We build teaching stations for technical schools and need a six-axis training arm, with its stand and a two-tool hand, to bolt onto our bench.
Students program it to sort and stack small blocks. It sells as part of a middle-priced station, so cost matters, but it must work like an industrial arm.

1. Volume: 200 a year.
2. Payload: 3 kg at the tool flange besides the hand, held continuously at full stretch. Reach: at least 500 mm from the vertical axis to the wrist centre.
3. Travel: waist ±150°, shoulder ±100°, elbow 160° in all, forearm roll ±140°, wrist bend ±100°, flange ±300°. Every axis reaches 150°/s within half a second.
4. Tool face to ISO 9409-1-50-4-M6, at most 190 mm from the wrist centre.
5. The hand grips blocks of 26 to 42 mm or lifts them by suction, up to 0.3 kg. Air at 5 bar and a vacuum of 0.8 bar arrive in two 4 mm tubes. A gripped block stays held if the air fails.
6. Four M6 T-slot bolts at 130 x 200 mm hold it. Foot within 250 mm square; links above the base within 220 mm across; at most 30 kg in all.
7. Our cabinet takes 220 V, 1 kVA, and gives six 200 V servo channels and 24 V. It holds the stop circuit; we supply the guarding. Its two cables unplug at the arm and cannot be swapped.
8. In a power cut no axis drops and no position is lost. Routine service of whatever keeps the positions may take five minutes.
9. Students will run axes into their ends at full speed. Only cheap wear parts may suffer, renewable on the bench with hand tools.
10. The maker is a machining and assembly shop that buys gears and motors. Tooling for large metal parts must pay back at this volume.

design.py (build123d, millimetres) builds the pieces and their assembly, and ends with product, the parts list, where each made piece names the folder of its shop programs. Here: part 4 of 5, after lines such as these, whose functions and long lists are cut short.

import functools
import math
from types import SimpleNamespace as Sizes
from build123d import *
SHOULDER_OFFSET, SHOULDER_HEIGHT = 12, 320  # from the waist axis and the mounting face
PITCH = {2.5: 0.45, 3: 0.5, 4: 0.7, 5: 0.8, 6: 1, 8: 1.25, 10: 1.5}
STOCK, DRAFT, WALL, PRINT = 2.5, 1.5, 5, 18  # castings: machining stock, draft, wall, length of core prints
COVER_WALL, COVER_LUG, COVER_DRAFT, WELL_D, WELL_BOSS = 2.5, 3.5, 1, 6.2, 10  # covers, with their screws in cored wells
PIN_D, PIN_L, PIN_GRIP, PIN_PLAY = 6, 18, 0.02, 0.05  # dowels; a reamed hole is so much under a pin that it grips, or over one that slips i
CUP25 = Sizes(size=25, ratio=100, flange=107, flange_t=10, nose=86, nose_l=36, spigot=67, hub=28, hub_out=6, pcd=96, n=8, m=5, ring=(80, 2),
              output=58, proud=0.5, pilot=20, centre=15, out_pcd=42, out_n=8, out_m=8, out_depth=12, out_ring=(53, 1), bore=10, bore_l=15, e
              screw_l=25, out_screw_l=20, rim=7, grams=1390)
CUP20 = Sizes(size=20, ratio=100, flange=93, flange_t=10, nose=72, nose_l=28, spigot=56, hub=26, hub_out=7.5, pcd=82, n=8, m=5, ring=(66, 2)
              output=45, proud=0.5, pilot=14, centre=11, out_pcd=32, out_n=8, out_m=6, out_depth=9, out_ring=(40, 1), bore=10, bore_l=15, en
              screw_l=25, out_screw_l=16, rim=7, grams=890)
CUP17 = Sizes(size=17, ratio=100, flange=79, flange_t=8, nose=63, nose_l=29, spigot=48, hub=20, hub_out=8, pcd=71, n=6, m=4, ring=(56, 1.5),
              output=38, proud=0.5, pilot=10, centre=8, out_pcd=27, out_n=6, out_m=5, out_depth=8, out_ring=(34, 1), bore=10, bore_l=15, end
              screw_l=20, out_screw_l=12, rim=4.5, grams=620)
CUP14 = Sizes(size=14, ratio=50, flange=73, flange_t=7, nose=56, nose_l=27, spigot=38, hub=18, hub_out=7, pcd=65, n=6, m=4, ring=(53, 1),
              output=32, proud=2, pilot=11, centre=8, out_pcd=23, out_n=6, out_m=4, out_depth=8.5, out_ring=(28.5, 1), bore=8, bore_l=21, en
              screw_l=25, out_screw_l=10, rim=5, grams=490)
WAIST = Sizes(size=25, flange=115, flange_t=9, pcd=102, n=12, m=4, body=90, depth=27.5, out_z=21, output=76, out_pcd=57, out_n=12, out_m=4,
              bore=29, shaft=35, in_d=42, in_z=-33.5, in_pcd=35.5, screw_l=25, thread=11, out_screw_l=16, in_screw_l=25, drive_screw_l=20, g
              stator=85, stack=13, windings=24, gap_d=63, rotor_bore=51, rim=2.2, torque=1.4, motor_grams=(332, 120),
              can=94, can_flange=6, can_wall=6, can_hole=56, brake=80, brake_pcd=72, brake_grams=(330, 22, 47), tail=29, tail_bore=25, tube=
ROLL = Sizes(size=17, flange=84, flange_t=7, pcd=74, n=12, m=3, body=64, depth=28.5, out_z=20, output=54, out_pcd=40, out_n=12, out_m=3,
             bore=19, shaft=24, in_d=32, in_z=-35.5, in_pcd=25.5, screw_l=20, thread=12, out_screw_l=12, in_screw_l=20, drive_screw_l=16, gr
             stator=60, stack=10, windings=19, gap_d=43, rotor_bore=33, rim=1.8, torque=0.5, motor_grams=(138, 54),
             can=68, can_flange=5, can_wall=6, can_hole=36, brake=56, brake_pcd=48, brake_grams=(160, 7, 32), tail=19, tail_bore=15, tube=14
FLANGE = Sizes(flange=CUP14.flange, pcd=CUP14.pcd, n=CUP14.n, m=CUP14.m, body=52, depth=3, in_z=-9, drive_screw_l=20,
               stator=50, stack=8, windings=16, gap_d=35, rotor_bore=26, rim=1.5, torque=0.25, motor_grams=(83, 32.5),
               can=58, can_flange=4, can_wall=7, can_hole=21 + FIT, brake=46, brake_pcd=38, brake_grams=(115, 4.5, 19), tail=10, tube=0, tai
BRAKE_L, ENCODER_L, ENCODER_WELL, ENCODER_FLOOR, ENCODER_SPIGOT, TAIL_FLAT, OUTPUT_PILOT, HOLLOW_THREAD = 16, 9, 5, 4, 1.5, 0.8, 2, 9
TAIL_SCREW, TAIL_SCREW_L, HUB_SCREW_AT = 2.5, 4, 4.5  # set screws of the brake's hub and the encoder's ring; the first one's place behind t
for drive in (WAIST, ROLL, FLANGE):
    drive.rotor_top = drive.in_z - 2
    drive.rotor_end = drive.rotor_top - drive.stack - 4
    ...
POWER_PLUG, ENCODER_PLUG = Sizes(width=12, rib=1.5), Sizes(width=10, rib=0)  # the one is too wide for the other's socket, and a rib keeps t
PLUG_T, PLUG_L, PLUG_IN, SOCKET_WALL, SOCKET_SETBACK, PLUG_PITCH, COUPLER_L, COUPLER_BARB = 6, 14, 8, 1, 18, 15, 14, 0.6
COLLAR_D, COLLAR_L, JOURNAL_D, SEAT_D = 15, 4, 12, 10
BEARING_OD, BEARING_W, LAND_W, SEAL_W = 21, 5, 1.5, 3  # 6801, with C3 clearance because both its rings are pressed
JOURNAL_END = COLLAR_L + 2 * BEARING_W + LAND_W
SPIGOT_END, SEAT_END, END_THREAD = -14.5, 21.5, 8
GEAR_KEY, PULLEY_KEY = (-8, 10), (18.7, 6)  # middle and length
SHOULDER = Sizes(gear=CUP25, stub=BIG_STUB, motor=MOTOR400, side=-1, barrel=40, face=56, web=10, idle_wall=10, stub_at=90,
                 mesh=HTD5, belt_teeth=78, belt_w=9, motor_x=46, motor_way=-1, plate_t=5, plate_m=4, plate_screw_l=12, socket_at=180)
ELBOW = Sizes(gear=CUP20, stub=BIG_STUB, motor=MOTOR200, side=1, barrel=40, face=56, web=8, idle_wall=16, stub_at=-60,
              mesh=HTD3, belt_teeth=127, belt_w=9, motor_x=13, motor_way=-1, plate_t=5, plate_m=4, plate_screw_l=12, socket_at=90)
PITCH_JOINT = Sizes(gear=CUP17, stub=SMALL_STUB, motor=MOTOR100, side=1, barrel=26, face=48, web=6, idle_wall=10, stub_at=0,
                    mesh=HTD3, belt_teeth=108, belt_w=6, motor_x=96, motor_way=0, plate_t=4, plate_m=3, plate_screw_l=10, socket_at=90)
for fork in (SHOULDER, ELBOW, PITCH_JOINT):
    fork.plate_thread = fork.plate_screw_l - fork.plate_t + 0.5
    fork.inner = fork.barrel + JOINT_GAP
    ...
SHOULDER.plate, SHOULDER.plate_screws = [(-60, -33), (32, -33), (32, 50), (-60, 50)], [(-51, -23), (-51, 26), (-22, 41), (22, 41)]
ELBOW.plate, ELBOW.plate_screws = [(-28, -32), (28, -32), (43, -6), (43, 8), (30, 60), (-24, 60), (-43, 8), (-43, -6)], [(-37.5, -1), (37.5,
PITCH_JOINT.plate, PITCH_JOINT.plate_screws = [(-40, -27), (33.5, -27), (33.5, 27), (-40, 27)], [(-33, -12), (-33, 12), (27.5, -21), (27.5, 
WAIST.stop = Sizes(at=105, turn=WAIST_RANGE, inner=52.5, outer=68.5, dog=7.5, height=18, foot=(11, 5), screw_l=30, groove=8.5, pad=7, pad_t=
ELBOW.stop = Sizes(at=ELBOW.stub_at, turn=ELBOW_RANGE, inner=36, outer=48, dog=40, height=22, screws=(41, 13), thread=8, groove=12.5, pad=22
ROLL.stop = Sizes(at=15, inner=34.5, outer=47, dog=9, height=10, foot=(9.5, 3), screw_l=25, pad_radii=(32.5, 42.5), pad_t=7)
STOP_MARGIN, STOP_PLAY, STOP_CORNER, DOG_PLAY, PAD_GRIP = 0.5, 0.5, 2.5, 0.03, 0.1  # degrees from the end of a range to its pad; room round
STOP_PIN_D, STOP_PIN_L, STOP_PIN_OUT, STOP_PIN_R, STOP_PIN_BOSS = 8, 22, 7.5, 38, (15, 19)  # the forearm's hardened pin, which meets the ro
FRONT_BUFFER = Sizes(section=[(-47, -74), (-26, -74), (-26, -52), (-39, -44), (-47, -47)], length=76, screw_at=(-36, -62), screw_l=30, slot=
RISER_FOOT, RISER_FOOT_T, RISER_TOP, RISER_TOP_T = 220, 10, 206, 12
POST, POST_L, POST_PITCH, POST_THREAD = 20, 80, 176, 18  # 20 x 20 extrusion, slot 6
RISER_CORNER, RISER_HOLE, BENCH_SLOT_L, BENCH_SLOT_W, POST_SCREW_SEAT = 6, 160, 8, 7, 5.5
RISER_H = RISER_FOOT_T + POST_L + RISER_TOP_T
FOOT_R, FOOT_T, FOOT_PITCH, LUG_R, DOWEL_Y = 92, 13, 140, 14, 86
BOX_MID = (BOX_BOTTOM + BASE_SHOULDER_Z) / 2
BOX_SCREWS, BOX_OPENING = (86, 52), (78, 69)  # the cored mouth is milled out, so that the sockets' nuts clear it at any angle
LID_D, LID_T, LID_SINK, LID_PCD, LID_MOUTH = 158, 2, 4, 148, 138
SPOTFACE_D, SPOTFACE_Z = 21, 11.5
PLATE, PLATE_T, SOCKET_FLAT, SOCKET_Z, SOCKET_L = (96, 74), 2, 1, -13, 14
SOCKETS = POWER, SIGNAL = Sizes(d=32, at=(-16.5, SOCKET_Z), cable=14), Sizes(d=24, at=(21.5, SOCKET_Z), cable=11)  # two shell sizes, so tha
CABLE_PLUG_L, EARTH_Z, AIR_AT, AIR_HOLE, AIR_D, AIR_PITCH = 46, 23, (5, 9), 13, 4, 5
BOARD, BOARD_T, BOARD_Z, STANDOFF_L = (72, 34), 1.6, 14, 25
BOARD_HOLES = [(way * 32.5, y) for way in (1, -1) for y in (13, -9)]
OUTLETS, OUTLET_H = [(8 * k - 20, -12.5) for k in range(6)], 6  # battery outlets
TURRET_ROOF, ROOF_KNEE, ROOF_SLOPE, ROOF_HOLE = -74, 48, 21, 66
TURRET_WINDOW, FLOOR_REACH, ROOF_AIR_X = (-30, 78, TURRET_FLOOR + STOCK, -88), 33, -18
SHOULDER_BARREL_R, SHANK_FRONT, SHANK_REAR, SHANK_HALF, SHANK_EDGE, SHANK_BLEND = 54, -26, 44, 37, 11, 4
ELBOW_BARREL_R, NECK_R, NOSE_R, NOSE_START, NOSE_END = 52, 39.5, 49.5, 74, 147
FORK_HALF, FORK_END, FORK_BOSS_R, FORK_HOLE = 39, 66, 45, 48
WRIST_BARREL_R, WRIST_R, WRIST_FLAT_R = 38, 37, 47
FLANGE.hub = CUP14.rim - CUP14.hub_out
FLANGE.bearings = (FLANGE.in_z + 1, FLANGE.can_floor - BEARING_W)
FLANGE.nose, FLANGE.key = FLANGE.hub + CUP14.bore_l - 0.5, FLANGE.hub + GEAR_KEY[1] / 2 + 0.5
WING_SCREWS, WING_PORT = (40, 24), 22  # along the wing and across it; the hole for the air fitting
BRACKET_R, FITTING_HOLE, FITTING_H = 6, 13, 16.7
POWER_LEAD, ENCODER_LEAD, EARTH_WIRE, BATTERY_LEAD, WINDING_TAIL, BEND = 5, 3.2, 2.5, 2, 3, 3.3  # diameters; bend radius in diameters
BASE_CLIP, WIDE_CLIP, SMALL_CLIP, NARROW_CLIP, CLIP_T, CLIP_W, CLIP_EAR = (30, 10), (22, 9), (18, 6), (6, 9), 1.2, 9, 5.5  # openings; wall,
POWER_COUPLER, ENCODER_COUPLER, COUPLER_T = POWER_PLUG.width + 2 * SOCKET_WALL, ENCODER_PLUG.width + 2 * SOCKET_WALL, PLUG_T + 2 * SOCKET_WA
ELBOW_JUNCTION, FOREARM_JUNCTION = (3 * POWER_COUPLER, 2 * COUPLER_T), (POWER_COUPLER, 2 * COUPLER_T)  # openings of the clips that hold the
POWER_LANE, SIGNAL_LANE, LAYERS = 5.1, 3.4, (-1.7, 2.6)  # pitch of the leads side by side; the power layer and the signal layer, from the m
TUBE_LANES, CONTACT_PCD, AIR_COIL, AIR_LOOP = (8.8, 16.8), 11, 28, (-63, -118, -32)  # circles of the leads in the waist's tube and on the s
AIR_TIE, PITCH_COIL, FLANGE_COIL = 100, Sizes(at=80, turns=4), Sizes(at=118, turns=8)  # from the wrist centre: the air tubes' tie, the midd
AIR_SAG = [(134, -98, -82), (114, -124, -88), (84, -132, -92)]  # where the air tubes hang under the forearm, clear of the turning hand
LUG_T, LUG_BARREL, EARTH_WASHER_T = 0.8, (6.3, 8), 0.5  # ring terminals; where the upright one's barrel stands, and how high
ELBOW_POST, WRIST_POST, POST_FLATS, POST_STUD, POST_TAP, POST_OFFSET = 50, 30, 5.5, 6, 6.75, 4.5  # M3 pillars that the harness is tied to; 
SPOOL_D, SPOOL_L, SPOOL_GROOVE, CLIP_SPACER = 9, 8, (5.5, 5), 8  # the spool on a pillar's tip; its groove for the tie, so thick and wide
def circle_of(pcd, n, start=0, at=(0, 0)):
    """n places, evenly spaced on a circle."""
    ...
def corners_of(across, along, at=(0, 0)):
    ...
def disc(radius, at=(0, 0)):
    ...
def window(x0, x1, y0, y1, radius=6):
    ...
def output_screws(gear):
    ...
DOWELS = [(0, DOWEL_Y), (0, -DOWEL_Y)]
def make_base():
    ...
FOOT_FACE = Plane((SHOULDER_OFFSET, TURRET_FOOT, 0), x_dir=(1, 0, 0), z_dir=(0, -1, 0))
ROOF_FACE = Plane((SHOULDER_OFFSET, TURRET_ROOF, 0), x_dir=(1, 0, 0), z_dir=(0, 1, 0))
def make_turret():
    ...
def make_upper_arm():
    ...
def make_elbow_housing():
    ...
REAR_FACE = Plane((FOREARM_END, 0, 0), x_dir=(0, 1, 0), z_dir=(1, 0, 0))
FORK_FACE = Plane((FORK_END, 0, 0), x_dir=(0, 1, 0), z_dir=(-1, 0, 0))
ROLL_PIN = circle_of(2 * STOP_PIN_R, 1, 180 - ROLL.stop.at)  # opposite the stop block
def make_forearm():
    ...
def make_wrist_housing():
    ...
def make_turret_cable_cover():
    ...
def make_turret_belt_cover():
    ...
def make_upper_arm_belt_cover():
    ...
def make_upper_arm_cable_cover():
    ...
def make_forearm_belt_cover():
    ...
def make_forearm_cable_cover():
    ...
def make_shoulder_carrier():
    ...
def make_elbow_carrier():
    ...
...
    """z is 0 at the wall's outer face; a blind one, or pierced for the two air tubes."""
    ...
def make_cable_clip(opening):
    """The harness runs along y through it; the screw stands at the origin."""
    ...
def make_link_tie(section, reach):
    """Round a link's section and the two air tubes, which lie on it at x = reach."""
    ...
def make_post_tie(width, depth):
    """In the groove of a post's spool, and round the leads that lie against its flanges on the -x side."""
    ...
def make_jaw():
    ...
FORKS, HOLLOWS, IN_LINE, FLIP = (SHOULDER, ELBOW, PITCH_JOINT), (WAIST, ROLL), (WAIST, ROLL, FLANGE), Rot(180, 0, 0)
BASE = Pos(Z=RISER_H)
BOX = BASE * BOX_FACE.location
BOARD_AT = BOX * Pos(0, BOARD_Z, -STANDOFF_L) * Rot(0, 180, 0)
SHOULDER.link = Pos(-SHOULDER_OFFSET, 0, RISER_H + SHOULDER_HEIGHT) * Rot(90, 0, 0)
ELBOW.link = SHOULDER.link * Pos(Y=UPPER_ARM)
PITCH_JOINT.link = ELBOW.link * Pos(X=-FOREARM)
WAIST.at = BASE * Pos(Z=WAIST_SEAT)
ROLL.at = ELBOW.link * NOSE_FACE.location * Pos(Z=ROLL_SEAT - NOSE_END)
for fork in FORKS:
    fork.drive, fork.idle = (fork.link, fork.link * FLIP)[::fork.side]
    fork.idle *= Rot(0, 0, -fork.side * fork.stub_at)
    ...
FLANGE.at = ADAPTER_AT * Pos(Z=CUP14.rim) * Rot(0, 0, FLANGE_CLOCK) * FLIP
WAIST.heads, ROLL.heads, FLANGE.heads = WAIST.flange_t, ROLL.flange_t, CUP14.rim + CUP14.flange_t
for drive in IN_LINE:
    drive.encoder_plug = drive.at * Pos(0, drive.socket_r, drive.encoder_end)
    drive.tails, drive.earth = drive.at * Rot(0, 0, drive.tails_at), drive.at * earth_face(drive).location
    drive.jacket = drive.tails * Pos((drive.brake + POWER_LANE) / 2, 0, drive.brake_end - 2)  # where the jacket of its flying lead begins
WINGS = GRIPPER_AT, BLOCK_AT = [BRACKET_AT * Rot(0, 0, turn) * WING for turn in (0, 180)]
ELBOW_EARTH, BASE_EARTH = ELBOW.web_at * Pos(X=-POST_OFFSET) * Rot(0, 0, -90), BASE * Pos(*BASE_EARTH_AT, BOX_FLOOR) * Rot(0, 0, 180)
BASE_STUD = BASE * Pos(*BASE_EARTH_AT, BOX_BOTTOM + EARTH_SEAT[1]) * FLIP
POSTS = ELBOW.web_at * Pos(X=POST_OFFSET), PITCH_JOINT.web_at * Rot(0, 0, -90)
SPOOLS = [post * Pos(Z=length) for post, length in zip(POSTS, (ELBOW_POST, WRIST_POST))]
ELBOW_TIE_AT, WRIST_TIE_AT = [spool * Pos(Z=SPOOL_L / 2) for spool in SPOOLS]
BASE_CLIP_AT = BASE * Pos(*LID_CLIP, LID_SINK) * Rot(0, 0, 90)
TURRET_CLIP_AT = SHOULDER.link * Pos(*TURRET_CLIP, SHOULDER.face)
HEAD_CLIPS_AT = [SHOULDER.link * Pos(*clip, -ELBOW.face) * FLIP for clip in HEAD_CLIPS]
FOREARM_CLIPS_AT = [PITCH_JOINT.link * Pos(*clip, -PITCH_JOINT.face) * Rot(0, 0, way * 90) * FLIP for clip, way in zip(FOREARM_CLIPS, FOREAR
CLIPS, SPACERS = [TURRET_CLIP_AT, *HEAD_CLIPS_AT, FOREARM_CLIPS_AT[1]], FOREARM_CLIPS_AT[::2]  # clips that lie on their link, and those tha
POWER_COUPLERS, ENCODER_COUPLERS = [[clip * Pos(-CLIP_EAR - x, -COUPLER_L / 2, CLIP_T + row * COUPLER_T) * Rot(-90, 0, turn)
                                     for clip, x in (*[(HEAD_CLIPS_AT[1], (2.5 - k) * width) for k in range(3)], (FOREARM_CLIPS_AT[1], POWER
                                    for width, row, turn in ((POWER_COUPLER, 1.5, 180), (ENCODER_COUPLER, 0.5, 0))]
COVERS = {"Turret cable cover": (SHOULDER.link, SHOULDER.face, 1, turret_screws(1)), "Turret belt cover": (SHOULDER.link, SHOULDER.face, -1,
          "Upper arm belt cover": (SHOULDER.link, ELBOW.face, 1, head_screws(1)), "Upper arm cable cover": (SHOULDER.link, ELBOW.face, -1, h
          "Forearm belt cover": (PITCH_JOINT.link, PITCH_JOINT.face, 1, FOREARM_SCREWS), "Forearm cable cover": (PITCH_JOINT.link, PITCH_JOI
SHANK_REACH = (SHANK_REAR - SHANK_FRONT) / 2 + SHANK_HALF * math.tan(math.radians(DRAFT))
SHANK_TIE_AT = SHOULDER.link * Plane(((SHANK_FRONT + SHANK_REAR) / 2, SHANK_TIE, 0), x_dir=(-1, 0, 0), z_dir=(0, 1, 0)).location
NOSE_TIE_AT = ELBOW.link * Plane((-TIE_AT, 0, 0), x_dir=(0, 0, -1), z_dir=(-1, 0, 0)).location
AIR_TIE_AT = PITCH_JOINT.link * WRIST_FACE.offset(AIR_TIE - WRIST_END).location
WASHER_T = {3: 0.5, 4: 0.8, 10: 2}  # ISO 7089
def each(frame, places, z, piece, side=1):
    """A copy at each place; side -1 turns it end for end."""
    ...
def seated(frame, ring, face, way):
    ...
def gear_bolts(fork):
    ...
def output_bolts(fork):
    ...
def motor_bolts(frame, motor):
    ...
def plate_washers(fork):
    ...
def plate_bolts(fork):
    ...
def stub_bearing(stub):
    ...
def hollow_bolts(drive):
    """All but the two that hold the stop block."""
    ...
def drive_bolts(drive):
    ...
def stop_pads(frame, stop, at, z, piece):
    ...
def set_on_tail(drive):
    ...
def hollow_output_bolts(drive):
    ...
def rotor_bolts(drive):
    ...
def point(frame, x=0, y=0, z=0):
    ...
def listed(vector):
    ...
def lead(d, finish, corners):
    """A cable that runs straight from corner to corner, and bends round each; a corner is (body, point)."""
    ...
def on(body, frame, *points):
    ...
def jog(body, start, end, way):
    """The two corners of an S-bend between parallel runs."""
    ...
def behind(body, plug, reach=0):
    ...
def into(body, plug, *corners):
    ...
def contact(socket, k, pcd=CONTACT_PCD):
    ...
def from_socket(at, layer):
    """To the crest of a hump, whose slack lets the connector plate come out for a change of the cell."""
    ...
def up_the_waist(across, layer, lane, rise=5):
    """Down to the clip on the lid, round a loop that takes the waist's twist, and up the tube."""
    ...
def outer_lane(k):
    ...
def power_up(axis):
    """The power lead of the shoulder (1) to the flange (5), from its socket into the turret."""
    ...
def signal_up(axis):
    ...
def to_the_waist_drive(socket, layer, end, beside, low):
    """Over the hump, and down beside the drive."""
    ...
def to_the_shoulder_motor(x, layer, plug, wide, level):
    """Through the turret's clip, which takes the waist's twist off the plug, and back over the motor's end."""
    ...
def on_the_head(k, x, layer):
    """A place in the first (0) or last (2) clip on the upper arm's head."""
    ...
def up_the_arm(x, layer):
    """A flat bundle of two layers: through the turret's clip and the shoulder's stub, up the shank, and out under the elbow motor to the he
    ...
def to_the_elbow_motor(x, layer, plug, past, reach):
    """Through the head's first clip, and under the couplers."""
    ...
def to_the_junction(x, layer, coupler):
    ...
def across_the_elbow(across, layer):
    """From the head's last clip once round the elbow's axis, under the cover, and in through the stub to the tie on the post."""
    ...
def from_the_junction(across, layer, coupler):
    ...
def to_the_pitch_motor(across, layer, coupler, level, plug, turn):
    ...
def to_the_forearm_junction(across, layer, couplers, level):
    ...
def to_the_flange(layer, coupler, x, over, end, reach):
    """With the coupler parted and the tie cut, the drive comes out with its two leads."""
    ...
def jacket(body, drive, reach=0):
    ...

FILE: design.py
def tails(body, drive):
    """From the jacket of a drive's flying lead to its windings, its brake and its earth lug, and from the windings' thermistor to the encoder."""
    start, beside, skin, middle = jacket(body, drive), (drive.brake + WINDING_TAIL) / 2 + 0.3, drive.brake / 2, (drive.can_end + drive.brake_end) / 2
    away, lug = math.copysign(1, drive.tails_at - drive.earth_at), drive.earth * Pos(Z=EARTH_WASHER_T + 1.5)
    slot = lambda y: on(body, drive.tails, (drive.tails_r, y, drive.winding_end), (beside, y, drive.can_end - 1))
    on_skin = lambda y, z: on(body, drive.tails, (math.sqrt(skin**2 - y**2), y, z))
    return [lead(WINDING_TAIL, "black plastic", [*slot(-away), start]),
            lead(BATTERY_LEAD, "#c0281e plastic", [start, *on(body, drive.tails, (skin + 4, 3 * away, middle - 2)), *on_skin(11 * away, middle + 3)]),
            lead(BATTERY_LEAD, "#7fa52b plastic", [start, *on(body, lug, (13.5, 0, 0), (9.75, 0, 0))]),
            lead(BATTERY_LEAD, "white plastic", [*slot(1.7 * away), *on(body, drive.tails, (skin + 2.5, 6 * away, drive.brake_end + 2)), *on_skin(12 * away, drive.brake_end - ENCODER_L / 2)])]


def to_the_bench(x, y, d):
    bench, out = d / 2 - RISER_H - BOX_MID, CABLE_PLUG_L + 85 + x
    return on("base", BOX, (x, y, CABLE_PLUG_L + 45), (2 * x - 45, bench, out), (2 * x - 150, bench, out + 15))


def coil(at, y, rise, corners):
    """A self-retracting coil about y, heat-set in the polyurethane tube. At a rise of 1 the two air tubes are wound into each other; at half of that, one is wound alone."""
    square = corners_of(AIR_COIL, AIR_COIL, at)
    return [(square[(k + 1) % 4][0], y + rise * k * AIR_PITCH / 2, square[(k + 1) % 4][1]) for k in range(corners)]


def service_loops(k):
    """Behind the wrist, on each side of its tie. The twin coil above it gives for the pitch.
    Below it each tube has a coil of its own, which draws out round the flange's skirt for a whole turn of the hand either way, and takes its slack back"""
    way, x, skin, corners = 2 * k - 1, AIR_PITCH / 2, WRIST_R + AIR_D / 2 + 0.15, 4 * PITCH_COIL.turns - 1
    above = coil((way * x - AIR_COIL / 2, PITCH_COIL.at - AIR_TIE), -skin - (k + (corners - 1) / 2) * AIR_PITCH, 1, corners)
    below = coil((x + AIR_COIL / 2, -skin - AIR_COIL / 2), -FLANGE_COIL.at, -0.5, 4 * FLANGE_COIL.turns + 3)
    return on("wrist", AIR_TIE_AT, *above, (way * x, -skin, -4), (way * x, -skin, 4)) + on("wrist", PITCH_JOINT.link, *[(way * across, y, z) for across, y, z in below])


def air_tube(k, wing):
    """Through the base and the waist, out of the turret's roof, and along the outside, tied to the shank, the elbow's nose and the wrist.
    The front buffer grips it, and a loop that hangs before the turret leaves 310 to the shank's tie, where the shoulder takes 280.
    Two coils behind the nose give the slack for the elbow and the roll; from there it hangs free under the forearm, to its service loops"""
    side, roof_x, slot = (0.5 - k) * AIR_PITCH, SHOULDER_OFFSET + ROOF_AIR_X, TURRET_ROOF + FRONT_BUFFER.slot[1] - AIR_D / 2 - 0.2
    shank, nose, gripped = SHANK_REACH + AIR_D / 2 + 0.15, NOSE_R + AIR_D / 2 + 0.15, (0.5 - k) * AIR_D
    x, z, (front, foot, aside) = AIR_AT[0] - side, AIR_AT[1], AIR_LOOP
    hanging = [(front, slot, gripped), (front, foot - side, side), (front - 4, foot - side, aside - side), (front - 14, -58, aside - side)]
    return (to_the_bench(x, z, AIR_D)[::-1] + on("base", BOX, (x, z, -9), (x, -17, -31)) + from_socket((x, -17), LAYERS[1])[1:] + up_the_waist(-8.5 - side, LAYERS[1], outer_lane(1 + k), 12)
            + on("turret", SHOULDER.link, (roof_x, TURRET_ROOF - 30, side), (roof_x, slot, side), (roof_x - 18, slot, gripped), *hanging)
            + on("upper arm", SHOULDER.link, (-74 - side, 46, side)) + on("upper arm", SHANK_TIE_AT, (shank, side, -12), (shank, side, 12))
            + on("upper arm", SHOULDER.link, (-40 + side, 140, side), (-78 + side, 180 + side, side - 10))
            + on("elbow", ELBOW.link, (-106 + side, -80, -48), *coil((-94, -70), -28 - side, 1, 12)) + on("elbow", NOSE_TIE_AT, (nose, side, -14), (nose, side, 18))
            + on("elbow", ELBOW.link, *coil((-134, -80), -side, -1, 21)[1:], (-146 + side, -76, -56))
            + on("forearm", PITCH_JOINT.link, *[(along + side, level - side, across + side) for along, level, across in AIR_SAG])
            + service_loops(k) + on("flange", wing, (WING_PORT, 0, FITTING_H + 20), (WING_PORT, 0, FITTING_H - 15)))


def battery_lead(k):
    x, y = contact(SIGNAL, k, CONTACT_PCD / 2)
    return on("base", BOARD_AT, (*OUTLETS[k], BOARD_T + OUTLET_H), (*OUTLETS[k], BOARD_T + OUTLET_H + 9)) + on("base", BOX, (x, y - 2, -STANDOFF_L - BOARD_T - OUTLET_H - 9), (x, y - 2, PLATE_T - SOCKET_L))

def harness():
    power, signal, battery, earth = "black rubber", "#5b6066 plastic", "#c0281e plastic", "#7fa52b plastic"
    (inner, outer), lug_z = LAYERS, -EARTH_WASHER_T - 2
    plate_pole, base_pole, elbow_pole = [contact(POWER, k, 2 * CONTACT_PCD) for k in (2, 3, 4)]
    roll_jacket, roll_plug = [point(ELBOW.link.inverse() * frame) for frame in (ROLL.jacket, ROLL.encoder_plug)]
    to_roll, to_roll_encoder = from_the_junction(-POWER_LANE, inner, POWER_COUPLERS[0]), from_the_junction(-SIGNAL_LANE / 2, outer, ENCODER_COUPLERS[0])
    past_the_tie = lambda path, at: ("elbow", Vector(path[-1][1].X, -at.Z, path[-1][1].Z))
    beside_couplers = [point(ENCODER_COUPLERS[0], -ENCODER_COUPLER / 2 - 3, 0, z) for z in (COUPLER_L, 0)]
    return [
        # waist
        lead(POWER_LEAD, power, to_the_waist_drive(POWER, inner - 4, jacket("base", WAIST), (54, 33), 21)),
        lead(ENCODER_LEAD, signal, to_the_waist_drive(SIGNAL, outer, behind("base", WAIST.encoder_plug), (26, 56), 14.8)),
        *tails("base", WAIST),
        # shoulder
        lead(POWER_LEAD, power, power_up(1) + to_the_shoulder_motor(2.5 * POWER_LANE, inner, SHOULDER.plugs[0], 42, 68)),
        lead(ENCODER_LEAD, signal, signal_up(1) + to_the_shoulder_motor(3 * SIGNAL_LANE, outer, SHOULDER.plugs[1], 30, 73)),
        # elbow
        lead(POWER_LEAD, power, power_up(2) + to_the_elbow_motor(-1.5 * POWER_LANE, inner, ELBOW.plugs[0], 11, 18)),
        lead(ENCODER_LEAD, signal, signal_up(2) + to_the_elbow_motor(-2 * SIGNAL_LANE, outer, ELBOW.plugs[1], 7, 16)),
        # from the base to the couplers at the elbow: roll, flange, pitch
        *[lead(POWER_LEAD, power, power_up(axis) + to_the_junction((k - 0.5) * POWER_LANE, inner, POWER_COUPLERS[k])) for k, axis in enumerate((3, 5, 4))],
        *[lead(ENCODER_LEAD, signal, signal_up(axis) + to_the_junction(k * SIGNAL_LANE, outer, ENCODER_COUPLERS[k])) for k, axis in enumerate((3, 5, 4))],
        # roll
        lead(POWER_LEAD, power, [*to_roll, past_the_tie(to_roll, roll_jacket), jacket("elbow", ROLL, 29), jacket("elbow", ROLL)]),
        lead(ENCODER_LEAD, signal, into("elbow", ROLL.encoder_plug, *to_roll_encoder, past_the_tie(to_roll_encoder, roll_plug), behind("elbow", ROLL.encoder_plug, 8))),
        *tails("elbow", ROLL),
        # pitch
        lead(POWER_LEAD, power, to_the_pitch_motor(POWER_LANE, inner, POWER_COUPLERS[2], -2.5, PITCH_JOINT.plugs[0], 27.5)),
        lead(ENCODER_LEAD, signal, to_the_pitch_motor(1.5 * SIGNAL_LANE, outer, ENCODER_COUPLERS[2], -11, PITCH_JOINT.plugs[1], 24)),
        # flange: to the couplers in the forearm, and on from them
        lead(POWER_LEAD, power, to_the_forearm_junction(0, inner, POWER_COUPLERS, 3)),
        lead(ENCODER_LEAD, signal, to_the_forearm_junction(SIGNAL_LANE / 2, outer, ENCODER_COUPLERS, -7)),
        lead(POWER_LEAD, power, to_the_flange(inner, POWER_COUPLERS[3], -2, 12, jacket("wrist", FLANGE), 12)),
        lead(ENCODER_LEAD, signal, to_the_flange(outer, ENCODER_COUPLERS[3], 2.5, 7.5, behind("wrist", FLANGE.encoder_plug), 10)),
        *tails("wrist", FLANGE),
        # the battery's pairs; earth wires to the connector plate, the base and the elbow housing; the two cables to the controller
        *[lead(BATTERY_LEAD, battery, battery_lead(k)) for k in range(len(OUTLETS))],
        lead(EARTH_WIRE, earth, on("base", BOX, (*plate_pole, PLATE_T - SOCKET_L), (*plate_pole, -21), (-22, 14, -21), (-22, EARTH_Z, lug_z), (-13, EARTH_Z, lug_z))),
        lead(EARTH_WIRE, earth, on("base", BOX, (*base_pole, PLATE_T - SOCKET_L), (*base_pole, -76)) + on("base", BASE_EARTH, (46, 0, -lug_z), (13, 0, -lug_z))),
        lead(EARTH_WIRE, earth, from_socket(elbow_pole, inner) + up_the_waist(2.5 * POWER_LANE, inner, (0, 0)) + up_the_arm(-SIGNAL_LANE, outer)
             + jog("upper arm", on_the_head(0, -SIGNAL_LANE, outer), beside_couplers[0], Vector(UP)) + jog("upper arm", beside_couplers[1], on_the_head(2, -1.5 * SIGNAL_LANE, outer), Vector(UP))
             + across_the_elbow(-1.5 * SIGNAL_LANE, outer)
             + on("elbow", ELBOW_EARTH * Pos(LUG_BARREL[0], 0, EARTH_WASHER_T + LUG_BARREL[1]), (0, 0, 6), (0, 0, 0))),
        *[lead(socket.cable, power, on("base", BOX, (*socket.at, PLATE_T + CABLE_PLUG_L)) + to_the_bench(*socket.at, socket.cable)) for socket in SOCKETS],
        # air: vacuum to the cup, pressure to the gripper
        lead(AIR_D, "black plastic", air_tube(0, BLOCK_AT)),
        lead(AIR_D, "white plastic", air_tube(1, GRIPPER_AT)),
    ]


# ================================================================ lists for the shop
def copies(name, count, first=1):
    return [f"{name}-{k}" for k in range(first, first + count)]


def ones(prefix, *names):
    return [f"{prefix} {name}-1" for name in names]


def facing(frame, sign=1, axis="z"):
    return listed(getattr(Plane(frame), axis + "_dir") * sign)


def put(what, way=None, travel=60):
    step = {"put": [what] if isinstance(what, str) else what}
    return step | {"from": way, "travel": travel} if way else step


def made(name, material, finish):
    return {name: {"folder": name.lower().replace(" ", "_"), "material": material, "finish": finish}}


def bought(name, material, finish, grams, **more):
    return {"bought": name, "material": material, "finish": finish, "grams": round(grams, 1), **more}


def thread(d, start, end, male=False, pitch=None):
    return {"male": male, "d": d, "pitch": pitch or PITCH[d], "from": listed(start), "to": listed(end)}


def tapped_holes(places, m, start, end):
    return [thread(m, (*at, start), (*at, end)) for at in places]


def cap_screw(m, length):
    return {"bought": f"ISO4762 M{m}x{length}"}


def cup_gear_pieces(name, gear, torque):
    unit = f"strain wave reducer, {'high-torque ' if gear is CUP25 else ''}cup unit with crossed roller bearing, size {gear.size}, {gear.ratio} to 1, {torque} N m"
    return {f"{name} gear housing": bought(unit, "ductile iron", "grey steel", 0.71 * gear.grams),
            f"{name} flexspline": bought(unit, "alloy steel", "bright steel", 0.16 * gear.grams, threads=tapped_holes(output_screws(gear), gear.out_m, 0, gear.out_depth)),
            f"{name} wave generator": bought(unit, "bearing steel", "bright steel", 0.13 * gear.grams),
            f"{name} output O-ring": {"bought": "ORING {}x{}".format(*gear.out_ring)}, f"{name} input O-ring": {"bought": "ORING {}x{}".format(*gear.ring)},
            f"{name} gear screw": cap_screw(gear.m, gear.screw_l), f"{name} output screw": cap_screw(gear.out_m, gear.out_screw_l)}


def servo_pieces(name, motor):
    unit = f"AC servo motor 200 V {motor.watts} W, {motor.torque} N m, 3000 rpm, {motor.side} mm frame, with 24 V brake, and multi-turn absolute encoder that reads its thermistor"
    return {f"{name} motor": bought(unit, "aluminium", "black paint", 0.8 * motor.grams), f"{name} motor screw": cap_screw(motor.m, motor.screw_l),
            f"{name} motor shaft": bought(unit, "steel", "bright steel", 0.2 * motor.grams, threads=tapped_holes([(0, 0)], motor.key, motor.shaft_l, motor.shaft_l - END_THREAD))}


def fork_pieces(fork):
    name, stub, mesh, m, z = fork.name, fork.stub, fork.mesh, fork.plate_m, set_screw_z(fork)
    bearing = f"sealed ball bearing {stub.name}-2RS, {stub.bore} x {stub.od} x {stub.width}"
    return {**cup_gear_pieces(name, fork.gear, fork.rated), **servo_pieces(name, fork.motor), **made(f"{name} carrier", BAR, "aluminium"), **made(f"{name} motor plate", "mild steel S235", "zinc steel"),
            f"{name} plate screw": cap_screw(m, fork.plate_screw_l), f"{name} plate washer": {"bought": f"ISO7089 M{m}"},
            f"{name} motor pulley": bought(f"timing pulley HTD {mesh.pitch}M, {mesh.teeth} teeth, {fork.belt_w} mm belt, bore {fork.motor.shaft}, keyway", "aluminium", "aluminium", 45,
                                           threads=[thread(4, (0, fork.motor.shaft / 2, z), (0, fork.motor.hub / 2, z))]),
            f"{name} belt": bought(f"timing belt round-tooth {mesh.pitch} mm, {fork.belt_w} wide, endless, {fork.belt_teeth * mesh.pitch} long, {fork.belt_teeth} teeth", "rubber", "black rubber",
                                   fork.belt_w * fork.belt_teeth * mesh.pitch**2 / 1300, flexible=True),
            f"{name} bearing inner ring": bought(bearing, "bearing steel", "ground steel", 0.4 * stub.grams), f"{name} bearing outer ring": bought(bearing, "bearing steel", "ground steel", 0.6 * stub.grams)}


def frameless_pieces(drive):
    name, stator, rotor = drive.name, *drive.motor_grams
    motor = f"frameless servo motor 200 V, {drive.stator} x {drive.stack}, {drive.torque} N m, 3000 rpm, with thermistor"
    brake, encoder = f"thin spring brake 24 V, {drive.brake} mm, {round(1.3 * drive.torque, 1)} N m, with floating disc", f"multi-turn absolute ring encoder 5 V, 17 bit, {drive.brake} mm, with thermistor input"
    hub_thread, ring_thread = [[thread(TAIL_SCREW, (drive.tail / 2 - TAIL_FLAT, 0, z), (hub_d(drive) / 2, 0, z))] for z in tail_screws(drive)]
    return {f"{name} stator": bought(motor, "laminated silicon steel", "steel", 0.55 * stator), f"{name} windings": bought(motor, "copper, potted", "copper", 0.45 * stator),
            f"{name} rotor": bought(motor, "steel ring with neodymium magnets", "nickel", rotor),
            f"{name} brake": bought(brake, "steel", "zinc steel", drive.brake_grams[0]), f"{name} brake disc": bought(brake, "steel with friction linings", "grey steel", drive.brake_grams[1]),
            f"{name} brake hub": bought(f"square hub for a {drive.brake} mm disc, flatted bore {drive.tail}", "steel", "zinc steel", drive.brake_grams[2], threads=hub_thread),
            f"{name} encoder": bought(encoder, "PBT-GF30", "black plastic", drive.brake * 0.6),
            f"{name} encoder ring": bought(f"magnetic code ring, flatted bore {drive.tail}", "steel with a magnetic track", "steel", drive.tail * 0.5, threads=ring_thread),
            f"{name} drive screw": cap_screw(3, drive.drive_screw_l)}


def hollow_pieces(drive):
    name = drive.name
    gear = f"strain wave reducer, lightweight hollow unit with crossed roller bearing and sealed input bearings, size {drive.size}, 100 to 1, {drive.rated} N m"
    return {f"{name} gear housing": bought(gear, "steel rings in an aluminium housing", "grey steel", drive.grams[0]),
            f"{name} flexspline": bought(gear, "alloy steel", "bright steel", drive.grams[1], threads=tapped_holes(circle_of(drive.out_pcd, drive.out_n), drive.out_m, drive.out_z, drive.out_z - HOLLOW_THREAD)),
            f"{name} wave generator": bought(gear, "bearing steel", "bright steel", drive.grams[2], threads=tapped_holes(rotor_screws(drive), 3, drive.in_z, drive.in_z + HOLLOW_THREAD)),
            **frameless_pieces(drive), **made(f"{name} rotor shaft", "aluminium 7075-T6", "aluminium"), **made(f"{name} motor housing", BAR, "aluminium"),
            **made(f"{name} cable tube", BAR, "aluminium"), **made(f"{name} tube collar", BAR, "aluminium"), **made(f"{name} tube bush", "acetal (POM)", "white plastic"),
            f"{name} gear screw": cap_screw(drive.m, drive.screw_l), f"{name} output screw": cap_screw(drive.out_m, drive.out_screw_l), f"{name} rotor screw": cap_screw(3, drive.in_screw_l)}


def fork_bodies(fork, k):
    """Copies on the forked link, on the link that it turns, on the gear's input, and on the motor's shaft."""
    name, gear = fork.name, fork.gear
    fixed = [*ones(name, "gear housing", "input O-ring", "carrier", "motor", "motor plate", "belt", "bearing inner ring"), *copies(f"{name} gear screw", gear.n), *copies(f"{name} motor screw", 4),
             *copies(f"{name} plate screw", 4), *copies(f"{name} plate washer", 4), *copies("Input bearing outer ring", 2, 2 * k - 1), *copies("Stub screw", 4, 4 * k - 3),
             fork.stub_copy, f"Shaft seal-{k}", f"Power plug-{k}", f"Encoder plug-{k}"]
    turning = [*ones(name, "flexspline", "output O-ring", "bearing outer ring"), *copies(f"{name} output screw", gear.out_n)]
    fast = [f"{name} wave generator-1", fork.pulley_copy, *copies("Input bearing inner ring", 2, 2 * k - 1), *[f"{part}-{k}" for part in ("Input shaft", "Gear key", "Pulley key", "Pulley washer", "Pulley screw", "Hub screw")]]
    return Sizes(fixed=fixed, turning=turning, fast=fast, motor=[*ones(name, "motor shaft", "motor pulley"), f"Set screw-{k}"])


def motor_earth(k):
    return [f"Motor earth {part}-{k}" for part in ("washer", "lug", "screw")]


def frameless_bodies(drive, k):
    """Copies that stand still with an in-line drive's housing, and that turn with its rotor."""
    name = drive.name
    return Sizes(fixed=[*ones(name, "gear housing", "motor housing", "stator", "windings", "brake", "encoder"), *copies(f"{name} drive screw", 2), *copies("Brake screw", 3, 3 * k - 2),
                        *motor_earth(k), f"Encoder plug-{k + 3}"],
                 fast=[*ones(name, "wave generator", "rotor shaft", "rotor", "brake hub", "brake disc", "encoder ring"), *copies("Tail set screw", 2, 2 * k - 1)])


def hollow_bodies(drive, k):
    name, motor = drive.name, frameless_bodies(drive, k)
    return Sizes(fixed=[*motor.fixed, *ones(name, "tube bush", "stop block"), *copies(f"{name} gear screw", drive.n - 2), *copies(f"{name} block screw", 2)],
                 turning=[*ones(name, "flexspline", "cable tube", "tube collar"), *copies(f"{name} output screw", drive.out_n)], fast=[*motor.fast, *copies(f"{name} rotor screw", 6)])


def fork_joins(fork, k):
    name = fork.name
    pairs = [(f"Shaft seal-{k}", f"{name} carrier-1"), (f"{name} bearing outer ring-1", fork.barrel_copy),
             (f"Power plug-{k}", f"{name} motor-1"), (f"Encoder plug-{k}", f"{name} motor-1"),
             *[(ring, f"{name} carrier-1") for ring in copies("Input bearing outer ring", 2, 2 * k - 1)], *[(ring, f"Input shaft-{k}") for ring in copies("Input bearing inner ring", 2, 2 * k - 1)]]
    return [[*pair, "press"] for pair in pairs]


def frameless_joins(drive, k):
    name = drive.name
    return [[*ones(name, "stator", "motor housing"), "glue"], [*ones(name, "rotor", "rotor shaft"), "glue"], [f"Encoder plug-{k + 3}", f"{name} encoder-1", "press"]]


def junction(*numbers):
    """Each coupler's copy with its plug's."""
    return [(f"{kind} coupler-{k}", f"{kind} plug-{k + first}") for kind, first in (("Power", 3), ("Encoder", 6)) for k in numbers]


def hollow_joins(drive):
    name = drive.name
    return [[*ones(name, "cable tube", "tube collar"), "glue"], [f"{name} tube collar-1", drive.link_copy, "glue"], [*ones(name, "tube bush", "encoder"), "press"]]


def fork_steps(fork, k, stub=None):
    """The gear with its input shaft, and the idle side, once the link lies in its fork."""
    name, out, idle, radial = fork.name, facing(fork.drive), facing(fork.drive, -1), facing(fork.input_at, axis="x")
    bearing = [[f"Input bearing inner ring-{n}", f"Input bearing outer ring-{n}"] for n in (2 * k - 1, 2 * k)]
    return [{"group": f"{name} input", "steps": [put(f"Input shaft-{k}"), put(f"Gear key-{k}", radial), put(bearing[0], out), put(f"{name} carrier-1", out), put(f"Shaft seal-{k}", idle), put(bearing[1], out),
                                                 put(f"Pulley key-{k}", radial), put(fork.pulley_copy, out), put(f"Pulley washer-{k}", out), put(f"Pulley screw-{k}", out)]},
            {"group": f"{name} gear", "steps": [put(ones(name, "gear housing", "flexspline", "wave generator")), put(f"{name} input O-ring-1", out), put(f"@{name} input", out), put(f"Hub screw-{k}", idle),
                                                put(f"{name} output O-ring-1", idle)]},
            put(f"@{name} gear", out, 90), put(copies(f"{name} gear screw", fork.gear.n), out), put(copies(f"{name} output screw", fork.gear.out_n), idle, 120),
            put(ones(name, "bearing inner ring", "bearing outer ring"), idle), put(stub or fork.stub_copy, idle), put(copies("Stub screw", 4, 4 * k - 3), idle)]


def belt_steps(fork, k):
    """The servo motor and its belt, once the harness lies beside the motor's place."""
    name, out, idle = fork.name, facing(fork.drive), facing(fork.drive, -1)
    return [{"group": f"{name} motor", "steps": [put(ones(name, "motor", "motor shaft")), put(f"{name} motor plate-1", out), put(copies(f"{name} motor screw", 4), idle, 130), put(f"{name} motor pulley-1", out),
                                                 put(f"Set screw-{k}", facing(fork.shaft_at, axis="y"))]},
            put(f"@{name} motor", out, 170), put(copies(f"{name} plate washer", 4), out), put(copies(f"{name} plate screw", 4), out), {"put": [f"{name} belt-1"], "in_place": "wound"},  # the endless belt is slipped on before the plate is drawn back and tightened
            put([f"Power plug-{k}", f"Encoder plug-{k}"], idle)]


def clip_steps(clip, k):
    return [put(clip, facing(CLIPS[k - 1])), put(f"Clip screw-{k}", facing(CLIPS[k - 1]))]


def junction_steps(name, couplers):
    """The clip is screwed down; the couplers are laid behind it and snapped in, the lower row first, and plugged."""
    k, frame = (3, POWER_COUPLERS[0]) if name == "Elbow" else (5, POWER_COUPLERS[3])
    way_in = lambda sign: [facing(frame, sign * (COUPLER_L + 1)), facing(CLIPS[k - 1], 60)]
    return [*clip_steps(f"{name} junction clip-1", k), *[{"put": [pair[end]], "path": way_in(sign)} for end, sign in ((0, 1), (1, -1)) for pair in couplers[::-1]]]


def stator_group(drive, k):
    name = drive.name
    return {"group": f"{name} stator", "steps": [put(f"{name} motor housing-1"), put(ones(name, "stator", "windings"), facing(drive.at), 80), *[put(part, facing(drive.earth)) for part in motor_earth(k)]]}


def motor_steps(drive, k):
    """Stator, brake and encoder go on over the rotor; the brake slides on its hub, and comes off again once the encoder's ring is loosened."""
    name, back, flat = drive.name, facing(drive.at, -1), facing(drive.at, axis="x")
    return [put(f"@{name} stator", back, 100), put(f"{name} brake hub-1", back), put(f"Tail set screw-{2 * k - 1}", flat), put(ones(name, "brake", "brake disc"), back),
            put(f"{name} encoder ring-1", back), put(f"Tail set screw-{2 * k}", flat), put(f"{name} encoder-1", back), put(copies("Brake screw", 3, 3 * k - 2), back)]


def hollow_steps(drive, k):
    """The drive, built aside, in its housing, and the cable tube through it."""
    name, out, back = drive.name, facing(drive.at), facing(drive.at, -1)
    return [{"group": f"{name} rotor", "steps": [put(f"{name} rotor shaft-1"), put(f"{name} rotor-1", back)]}, stator_group(drive, k),
            {"group": f"{name} drive", "steps": [put(ones(name, "gear housing", "flexspline", "wave generator")), put(f"@{name} rotor", back), put(copies(f"{name} rotor screw", 6), back), *motor_steps(drive, k),
                                                 put(copies(f"{name} drive screw", 2), out), put([f"{name} tube bush-1", f"Encoder plug-{k + 3}"], back)]},
            {"group": f"{name} tube", "steps": [put(f"{name} tube collar-1"), put(f"{name} cable tube-1", back)]},
            put(f"@{name} drive", out, 130), put(copies(f"{name} gear screw", drive.n - 2), out), put(f"{name} stop block-1", out), put(copies(f"{name} block screw", 2), out),
            put(f"@{name} tube", out, 140)]


def flange_steps():
    """The motor is built on its adapter, and the gear keyed and screwed on its shaft."""
    out, back, (front, rear) = facing(FLANGE.at), facing(FLANGE.at, -1), [[f"Input bearing inner ring-{n}", f"Input bearing outer ring-{n}"] for n in (7, 8)]
    return [{"group": "Flange rotor", "steps": [put("Flange rotor shaft-1"), put("Flange rotor-1", back), put(front, out), put(rear, back), put("Gear key-4", facing(FLANGE.at, axis="x"))]}, stator_group(FLANGE, 3),
            {"group": "flange drive", "steps": [put("Motor adapter-1"), put("@Flange rotor", back), *motor_steps(FLANGE, 3), put("Hub seal-1", out), put("Flange input O-ring-1", out),
                                                put(ones("Flange", "gear housing", "flexspline", "wave generator"), out), put(["Flange hub screw-1", *copies("Flange drive screw", 2)], out),
                                                put("Encoder plug-6", back)]}]


def cover_screws(name):
    counts = [len(cover[3]) for cover in COVERS.values()]
    k = list(COVERS).index(name)
    return copies("Cover screw", counts[k], 1 + sum(counts[:k]))


def with_covers(*names):
    return [copy for name in names for copy in (f"{name}-1", *cover_screws(name))]


def hinge(name, parent, body, frame, axis, turn=None):
    return {"name": name, "type": "hinge", "on": parent, "moves": body, "at": listed(point(frame)), "axis": axis} | ({"range": list(turn)} if turn else {})


def geared(name, ratio):
    return {"follows": f"{name.lower()} input", "drive": name.lower(), "ratio": -ratio, "between": ones(name, "wave generator", "flexspline"), "unit": True}


BAR, CAST, GOLD, DARK = "aluminium 6061-T6", "aluminium A356", "#9a7b42 paint", "#3a3f42 paint"
UP, DOWN, AHEAD, REAR, ACROSS = [0, 0, 1], [0, 0, -1], [-1, 0, 0], [1, 0, 0], [0, 1, 0]
for axis, facts in ((WAIST, dict(name="Waist", rated=67, peak=157, link_copy="Turret-1")), (ROLL, dict(name="Roll", rated=24, peak=54, link_copy="Forearm-1")), (FLANGE, dict(name="Flange", rated=5.4, peak=18)),
                    (SHOULDER, dict(name="Shoulder", rated=87, peak=157, parent="turret", body="upper arm", barrel_copy="Upper arm-1", stub_copy="Big stub-1", pulley_copy="Shoulder input pulley-1")),
                    (ELBOW, dict(name="Elbow", rated=40, peak=82, parent="upper arm", body="elbow", barrel_copy="Elbow housing-1", stub_copy="Big stub-2", pulley_copy="Input pulley-1")),
                    (PITCH_JOINT, dict(name="Pitch", rated=22, peak=54, parent="forearm", body="wrist", barrel_copy="Wrist housing-1", stub_copy="Small stub-1", pulley_copy="Input pulley-2"))):
    vars(axis).update(facts)

if __name__ == "__main__":
    pin, big_stub, input_shaft, pulley, post, finger, jaw = make_pin(PIN_D, PIN_L), make_big_stub(), make_input_shaft(), make_input_pulley(), make_riser_post(), make_finger(), make_jaw()
    power_plug, encoder_plug, gear_key, spool, pitch_buffer = make_plug(POWER_PLUG), make_plug(ENCODER_PLUG), make_key(GEAR_KEY[1]), make_tie_spool(), make_pitch_buffer()
    posts, bolts, input_bearing = corners_of(POST_PITCH, POST_PITCH), corners_of(FOOT_PITCH, FOOT_PITCH), (JOURNAL_D, BEARING_OD, BEARING_W)
    input_bearings = [*[fork.input_at * Pos(Z=z) for fork in FORKS for z in (COLLAR_L, JOURNAL_END - BEARING_W)], *[FLANGE.at * Pos(Z=z) for z in FLANGE.bearings]]
    gear_keys = [*[fork.input_at * Pos(SEAT_D / 2, 0, GEAR_KEY[0]) for fork in FORKS], FLANGE.at * Pos(CUP14.bore / 2, 0, FLANGE.key)]
    sockets = [BOX * Pos(*socket.at, PLATE_T) for socket in SOCKETS]
    assembly = Compound(children=[
        Pos() * make_riser_foot(),  # Riser foot-1
        *each(Pos(), posts, RISER_FOOT_T, post),  # Riser post
        Pos(Z=RISER_H - RISER_TOP_T) * make_riser_top(),  # Riser top-1
        *each(Pos(), posts, 0.3, make_sunk_screw(6, 25), -1),  # Foot screw
        *each(BASE, posts, POST_SCREW_SEAT - RISER_TOP_T, make_screw(6, 20)),  # Post screw
        *each(BASE, DOWELS, 7 - PIN_L, pin),  # Base dowel
        *each(BASE, bolts, SPOTFACE_Z, make_ring(10.5, 20, WASHER_T[10])),  # Base washer
        *each(BASE, bolts, SPOTFACE_Z + WASHER_T[10], make_screw(10, 25)),  # Base bolt
        BASE * make_base(),  # Base-1
        BASE * Pos(Z=LID_SINK - LID_T) * make_base_lid(),  # Base lid-1
        *each(BASE, circle_of(LID_PCD, 4, 45), LID_SINK - LID_T, make_button_screw(3, 8), -1),  # Lid screw
        BOX * make_connector_plate(),  # Connector plate-1
        *each(BOX, corners_of(*BOX_SCREWS), PLATE_T, make_button_screw(4, 8)),  # Connector plate screw
        BASE_CLIP_AT * make_cable_clip(BASE_CLIP),  # Base clip-1
        BASE_CLIP_AT * Pos(Z=-LID_T) * FLIP * make_button_screw(3, 8),  # Base clip screw-1
        BASE_CLIP_AT * Pos(Z=2 * CLIP_T) * make_nut(3, 5.5, 2.4),  # Base clip nut-1
        sockets[0] * make_panel_socket(POWER.d),  # Power socket-1
        sockets[1] * make_panel_socket(SIGNAL.d),  # Signal socket-1
        BOX * Pos(*POWER.at) * FLIP * make_nut(POWER.d, POWER.d + 3, 3),  # Power socket nut-1
        BOX * Pos(*SIGNAL.at) * FLIP * make_nut(SIGNAL.d, SIGNAL.d + 3, 3),  # Socket nut-1
        sockets[0] * make_cable_plug(POWER),  # Power cable plug-1
        sockets[1] * make_cable_plug(SIGNAL),  # Signal cable plug-1
        BOX * Pos(*AIR_AT, PLATE_T) * Rot(0, 0, 90) * make_grommet(AIR_HOLE, PLATE_T, 0),  # Air grommet-1
        BOX * Pos(0, EARTH_Z, PLATE_T) * make_button_screw(4, 8),  # Earth screw-1
        BASE_STUD * Pos(Z=EARTH_WASHER_T) * make_button_screw(4, 12),  # Base earth screw-1
        *[place * make_ring(4.3, 8, EARTH_WASHER_T) for place in (BOX * Pos(0, EARTH_Z) * FLIP, ELBOW_EARTH, BASE_STUD, BASE_EARTH)],  # Earth washer
        *[place * Pos(Z=EARTH_WASHER_T) * make_earth_lug(4) for place in (BOX * Pos(0, EARTH_Z) * Rot(0, 180, 0), BASE_EARTH)],  # Earth lug
        *[place * Pos(Z=EARTH_WASHER_T + LUG_T) * make_nut(4, 7, 3.2) for place in (BOX * Pos(0, EARTH_Z) * FLIP, BASE_EARTH)],  # Earth nut
        ELBOW_EARTH * Pos(Z=EARTH_WASHER_T) * make_upright_lug(),  # Elbow earth lug-1
        ELBOW_EARTH * Pos(Z=EARTH_WASHER_T + LUG_T) * make_button_screw(4, 6),  # Elbow earth screw-1
        *each(BOX, STANDOFFS, 0, make_nut(3, 5.5, STANDOFF_L), -1),  # Standoff
        *each(BOX, STANDOFFS, PLATE_T, make_button_screw(3, 8)),  # Standoff screw
        BOARD_AT * make_battery_board(),  # Battery board-1
        *each(BOARD_AT, BOARD_HOLES, BOARD_T, make_button_screw(3, 8)),  # Board screw
        SHOULDER.link * make_turret(),  # Turret-1
        SHOULDER.link * make_upper_arm(),  # Upper arm-1

        ELBOW.link * make_elbow_housing(),  # Elbow housing-1
        PITCH_JOINT.link * make_forearm(),  # Forearm-1
        PITCH_JOINT.link * make_wrist_housing(),  # Wrist housing-1
        SHOULDER.link * make_turret_cable_cover(),  # Turret cable cover-1
        SHOULDER.link * make_turret_belt_cover(),  # Turret belt cover-1
        SHOULDER.link * make_upper_arm_belt_cover(),  # Upper arm belt cover-1
        SHOULDER.link * make_upper_arm_cable_cover(),  # Upper arm cable cover-1
        PITCH_JOINT.link * make_forearm_belt_cover(),  # Forearm belt cover-1
        PITCH_JOINT.link * make_forearm_cable_cover(),  # Forearm cable cover-1
        *[screw for link, face, side, places in COVERS.values() for screw in each(link, places, side * (face + COVER_LUG), make_screw(3, 8), side)],  # Cover screw
        SHOULDER.link * ROOF_FACE.location * make_grommet(ROOF_HOLE, WALL + 2, ROOF_AIR_X),  # Roof grommet-1
        PITCH_JOINT.link * FORK_FACE.location * make_grommet(FORK_HOLE, WALL + 1),  # Fork grommet-1
        TURRET_CLIP_AT * make_cable_clip(BASE_CLIP),  # Turret clip-1
        *[clip * make_cable_clip(WIDE_CLIP) for clip in HEAD_CLIPS_AT[::2]],  # Wide clip
        HEAD_CLIPS_AT[1] * make_cable_clip(ELBOW_JUNCTION),  # Elbow junction clip-1
        FOREARM_CLIPS_AT[1] * make_cable_clip(FOREARM_JUNCTION),  # Forearm junction clip-1
        *[clip * Pos(Z=2 * CLIP_T) * make_screw(3, 8) for clip in CLIPS],  # Clip screw
        *[place * make_ring(3.2, 6, CLIP_SPACER) for place in SPACERS],  # Clip spacer
        SPACERS[0] * Pos(Z=CLIP_SPACER) * make_cable_clip(SMALL_CLIP),  # Small clip-1
        SPACERS[1] * Pos(Z=CLIP_SPACER) * make_cable_clip(NARROW_CLIP),  # Narrow clip-1
        *[place * Pos(Z=CLIP_SPACER + 2 * CLIP_T) * make_screw(3, 16) for place in SPACERS],  # Spacer screw
        *[place * make_coupler(POWER_PLUG) for place in POWER_COUPLERS],  # Power coupler
        *[place * make_coupler(ENCODER_PLUG) for place in ENCODER_COUPLERS],  # Encoder coupler
        SHANK_TIE_AT * make_link_tie(window(-SHANK_REACH, SHANK_REACH, -SHANK_HALF, SHANK_HALF, SHANK_EDGE), SHANK_REACH),  # Shank tie-1
        NOSE_TIE_AT * make_link_tie(disc(NOSE_R), NOSE_R),  # Nose tie-1
        AIR_TIE_AT * Rot(0, 0, -90) * make_link_tie(disc(WRIST_R), WRIST_R),  # Wrist air tie-1
        POSTS[0] * make_post(ELBOW_POST),  # Elbow post-1
        POSTS[1] * make_post(WRIST_POST),  # Wrist post-1
        *[place * spool for place in SPOOLS],  # Tie spool
        *[place * Pos(Z=SPOOL_L) * make_button_screw(3, 12) for place in SPOOLS],  # Spool screw
        ELBOW_TIE_AT * make_post_tie(3 * POWER_LANE + 0.4, POWER_LANE + SIGNAL_LANE + 0.2),  # Elbow tie-1
        WRIST_TIE_AT * make_post_tie(POWER_LANE + SIGNAL_LANE + 1, POWER_LANE + 0.2),  # Wrist tie-1
        WAIST.at * make_hollow_housing(WAIST),  # Waist gear housing-1
        WAIST.at * make_hollow_flexspline(WAIST),  # Waist flexspline-1
        WAIST.at * make_hollow_wave_generator(WAIST),  # Waist wave generator-1
        WAIST.at * make_waist_motor_housing(),  # Waist motor housing-1
        WAIST.at * make_waist_rotor_shaft(),  # Waist rotor shaft-1
        WAIST.at * make_stator(WAIST),  # Waist stator-1
        WAIST.at * make_windings(WAIST),  # Waist windings-1
        WAIST.at * make_rotor(WAIST),  # Waist rotor-1
        WAIST.at * make_brake(WAIST),  # Waist brake-1
        WAIST.at * make_brake_hub(WAIST),  # Waist brake hub-1
        WAIST.at * make_brake_disc(WAIST),  # Waist brake disc-1
        WAIST.at * make_encoder(WAIST),  # Waist encoder-1
        WAIST.at * make_encoder_ring(WAIST),  # Waist encoder ring-1
        WAIST.at * make_waist_cable_tube(),  # Waist cable tube-1
        WAIST.at * make_waist_tube_collar(),  # Waist tube collar-1
        WAIST.at * make_waist_tube_bush(),  # Waist tube bush-1
        *drive_bolts(WAIST),  # Waist drive screw
        *hollow_bolts(WAIST),  # Waist gear screw
        *hollow_output_bolts(WAIST),  # Waist output screw
        *rotor_bolts(WAIST),  # Waist rotor screw
        WAIST.block_at * make_waist_stop_block(),  # Waist stop block-1
        *each(WAIST.block_at, stop_block_screws(WAIST), WAIST.stop.foot[1], make_screw(WAIST.m, WAIST.stop.screw_l)),  # Waist block screw
        *stop_pads(SHOULDER.link * FOOT_FACE.location, WAIST.stop, -WAIST.stop.at, -STOP_PLAY - WAIST.stop.pad_t, make_waist_stop_pad()),  # Waist stop pad
        ROLL.at * make_hollow_housing(ROLL),  # Roll gear housing-1
        ROLL.at * make_hollow_flexspline(ROLL),  # Roll flexspline-1
        ROLL.at * make_hollow_wave_generator(ROLL),  # Roll wave generator-1
        ROLL.at * make_roll_motor_housing(),  # Roll motor housing-1
        ROLL.at * make_roll_rotor_shaft(),  # Roll rotor shaft-1
        ROLL.at * make_stator(ROLL),  # Roll stator-1
        ROLL.at * make_windings(ROLL),  # Roll windings-1
        ROLL.at * make_rotor(ROLL),  # Roll rotor-1
        ROLL.at * make_brake(ROLL),  # Roll brake-1
        ROLL.at * make_brake_hub(ROLL),  # Roll brake hub-1
        ROLL.at * make_brake_disc(ROLL),  # Roll brake disc-1
        ROLL.at * make_encoder(ROLL),  # Roll encoder-1
        ROLL.at * make_encoder_ring(ROLL),  # Roll encoder ring-1
        ROLL.at * make_roll_cable_tube(),  # Roll cable tube-1
        ROLL.at * make_roll_tube_collar(),  # Roll tube collar-1
        ROLL.at * make_roll_tube_bush(),  # Roll tube bush-1
        *drive_bolts(ROLL),  # Roll drive screw
        *hollow_bolts(ROLL),  # Roll gear screw
        *hollow_output_bolts(ROLL),  # Roll output screw
        *rotor_bolts(ROLL),  # Roll rotor screw
        ROLL.at * make_roll_lead_guard(),  # Roll lead guard-1
        ROLL.block_at * make_roll_stop_block(),  # Roll stop block-1
        *each(ROLL.block_at, stop_block_screws(ROLL), ROLL.stop.foot[1], make_sunk_screw(ROLL.m, ROLL.stop.screw_l)),  # Roll block screw
        ROLL.block_at * Pos(Z=ROLL.stop.foot[1]) * make_roll_stop_pad(),  # Roll stop pad-1
        PITCH_JOINT.link * REAR_FACE.location * Pos(*ROLL_PIN[0], STOP_PIN_OUT - STOP_PIN_L) * make_pin(STOP_PIN_D, STOP_PIN_L),  # Roll stop pin-1
        *[screw for drive in IN_LINE for screw in set_on_tail(drive)],  # Tail set screw
        *[drive.earth * make_ring(3.2, 6, EARTH_WASHER_T) for drive in IN_LINE],  # Motor earth washer
        *[drive.earth * Pos(Z=EARTH_WASHER_T) * make_earth_lug(3) for drive in IN_LINE],  # Motor earth lug
        *[drive.earth * Pos(Z=EARTH_WASHER_T + LUG_T) * make_button_screw(3, 6) for drive in IN_LINE],  # Motor earth screw
        *[screw for drive in IN_LINE for screw in each(drive.at, brake_screws(drive), drive.encoder_end + ENCODER_WELL, make_screw(3, 25), -1)],  # Brake screw
        SHOULDER.gear_at * make_cup_housing(CUP25),  # Shoulder gear housing-1
        SHOULDER.gear_at * make_cup_flexspline(CUP25),  # Shoulder flexspline-1
        SHOULDER.input_at * make_cup_wave_generator(CUP25),  # Shoulder wave generator-1
        seated(SHOULDER.gear_at, CUP25.out_ring, 0, 1),  # Shoulder output O-ring-1
        seated(SHOULDER.drive, CUP25.ring, SHOULDER.rear, -1),  # Shoulder input O-ring-1
        SHOULDER.drive * Pos(Z=SHOULDER.rear) * make_shoulder_carrier(),  # Shoulder carrier-1
        *gear_bolts(SHOULDER),  # Shoulder gear screw
        *output_bolts(SHOULDER),  # Shoulder output screw
        SHOULDER.bearing_at * make_inner_ring(*stub_bearing(SHOULDER.stub)),  # Shoulder bearing inner ring-1
        SHOULDER.bearing_at * make_outer_ring(*stub_bearing(SHOULDER.stub)),  # Shoulder bearing outer ring-1
        SHOULDER.case_at * make_servo_motor(SHOULDER.motor),  # Shoulder motor-1
        SHOULDER.shaft_at * make_servo_shaft(SHOULDER.motor),  # Shoulder motor shaft-1
        SHOULDER.plate_at * make_shoulder_motor_plate(),  # Shoulder motor plate-1
        *motor_bolts(SHOULDER.case_at, SHOULDER.motor),  # Shoulder motor screw
        *plate_washers(SHOULDER),  # Shoulder plate washer
        *plate_bolts(SHOULDER),  # Shoulder plate screw
        SHOULDER.pulley_at * make_motor_pulley(SHOULDER),  # Shoulder motor pulley-1
        SHOULDER.drive * Pos(Z=SHOULDER.belt) * Rot(0, 0, SHOULDER.angle) * make_belt(SHOULDER),  # Shoulder belt-1
        ELBOW.gear_at * make_cup_housing(CUP20),  # Elbow gear housing-1
        ELBOW.gear_at * make_cup_flexspline(CUP20),  # Elbow flexspline-1
        ELBOW.input_at * make_cup_wave_generator(CUP20),  # Elbow wave generator-1
        seated(ELBOW.gear_at, CUP20.out_ring, 0, 1),  # Elbow output O-ring-1
        seated(ELBOW.drive, CUP20.ring, ELBOW.rear, -1),  # Elbow input O-ring-1
        ELBOW.drive * Pos(Z=ELBOW.rear) * make_elbow_carrier(),  # Elbow carrier-1
        *gear_bolts(ELBOW),  # Elbow gear screw
        *output_bolts(ELBOW),  # Elbow output screw
        ELBOW.bearing_at * make_inner_ring(*stub_bearing(ELBOW.stub)),  # Elbow bearing inner ring-1
        ELBOW.bearing_at * make_outer_ring(*stub_bearing(ELBOW.stub)),  # Elbow bearing outer ring-1
        ELBOW.case_at * make_servo_motor(ELBOW.motor),  # Elbow motor-1
        ELBOW.shaft_at * make_servo_shaft(ELBOW.motor),  # Elbow motor shaft-1
        ELBOW.plate_at * make_elbow_motor_plate(),  # Elbow motor plate-1
        *motor_bolts(ELBOW.case_at, ELBOW.motor),  # Elbow motor screw
        *plate_washers(ELBOW),  # Elbow plate washer
        *plate_bolts(ELBOW),  # Elbow plate screw
        ELBOW.pulley_at * make_motor_pulley(ELBOW),  # Elbow motor pulley-1
        ELBOW.drive * Pos(Z=ELBOW.belt) * Rot(0, 0, ELBOW.angle) * make_belt(ELBOW),  # Elbow belt-1
        PITCH_JOINT.gear_at * make_cup_housing(CUP17),  # Pitch gear housing-1
        PITCH_JOINT.gear_at * make_cup_flexspline(CUP17),  # Pitch flexspline-1
        PITCH_JOINT.input_at * make_cup_wave_generator(CUP17),  # Pitch wave generator-1
        seated(PITCH_JOINT.gear_at, CUP17.out_ring, 0, 1),  # Pitch output O-ring-1
        seated(PITCH_JOINT.drive, CUP17.ring, PITCH_JOINT.rear, -1),  # Pitch input O-ring-1
        PITCH_JOINT.drive * Pos(Z=PITCH_JOINT.rear) * make_pitch_carrier(),  # Pitch carrier-1
        *gear_bolts(PITCH_JOINT),  # Pitch gear screw
        *output_bolts(PITCH_JOINT),  # Pitch output screw
        PITCH_JOINT.bearing_at * make_inner_ring(*stub_bearing(PITCH_JOINT.stub)),  # Pitch bearing inner ring-1
        PITCH_JOINT.bearing_at * make_outer_ring(*stub_bearing(PITCH_JOINT.stub)),  # Pitch bearing outer ring-1
        PITCH_JOINT.case_at * make_servo_motor(PITCH_JOINT.motor),  # Pitch motor-1
        PITCH_JOINT.shaft_at * make_servo_shaft(PITCH_JOINT.motor),  # Pitch motor shaft-1
        PITCH_JOINT.plate_at * make_pitch_motor_plate(),  # Pitch motor plate-1
        *motor_bolts(PITCH_JOINT.case_at, PITCH_JOINT.motor),  # Pitch motor screw
        *plate_washers(PITCH_JOINT),  # Pitch plate washer
        *plate_bolts(PITCH_JOINT),  # Pitch plate screw
        PITCH_JOINT.pulley_at * make_motor_pulley(PITCH_JOINT),  # Pitch motor pulley-1
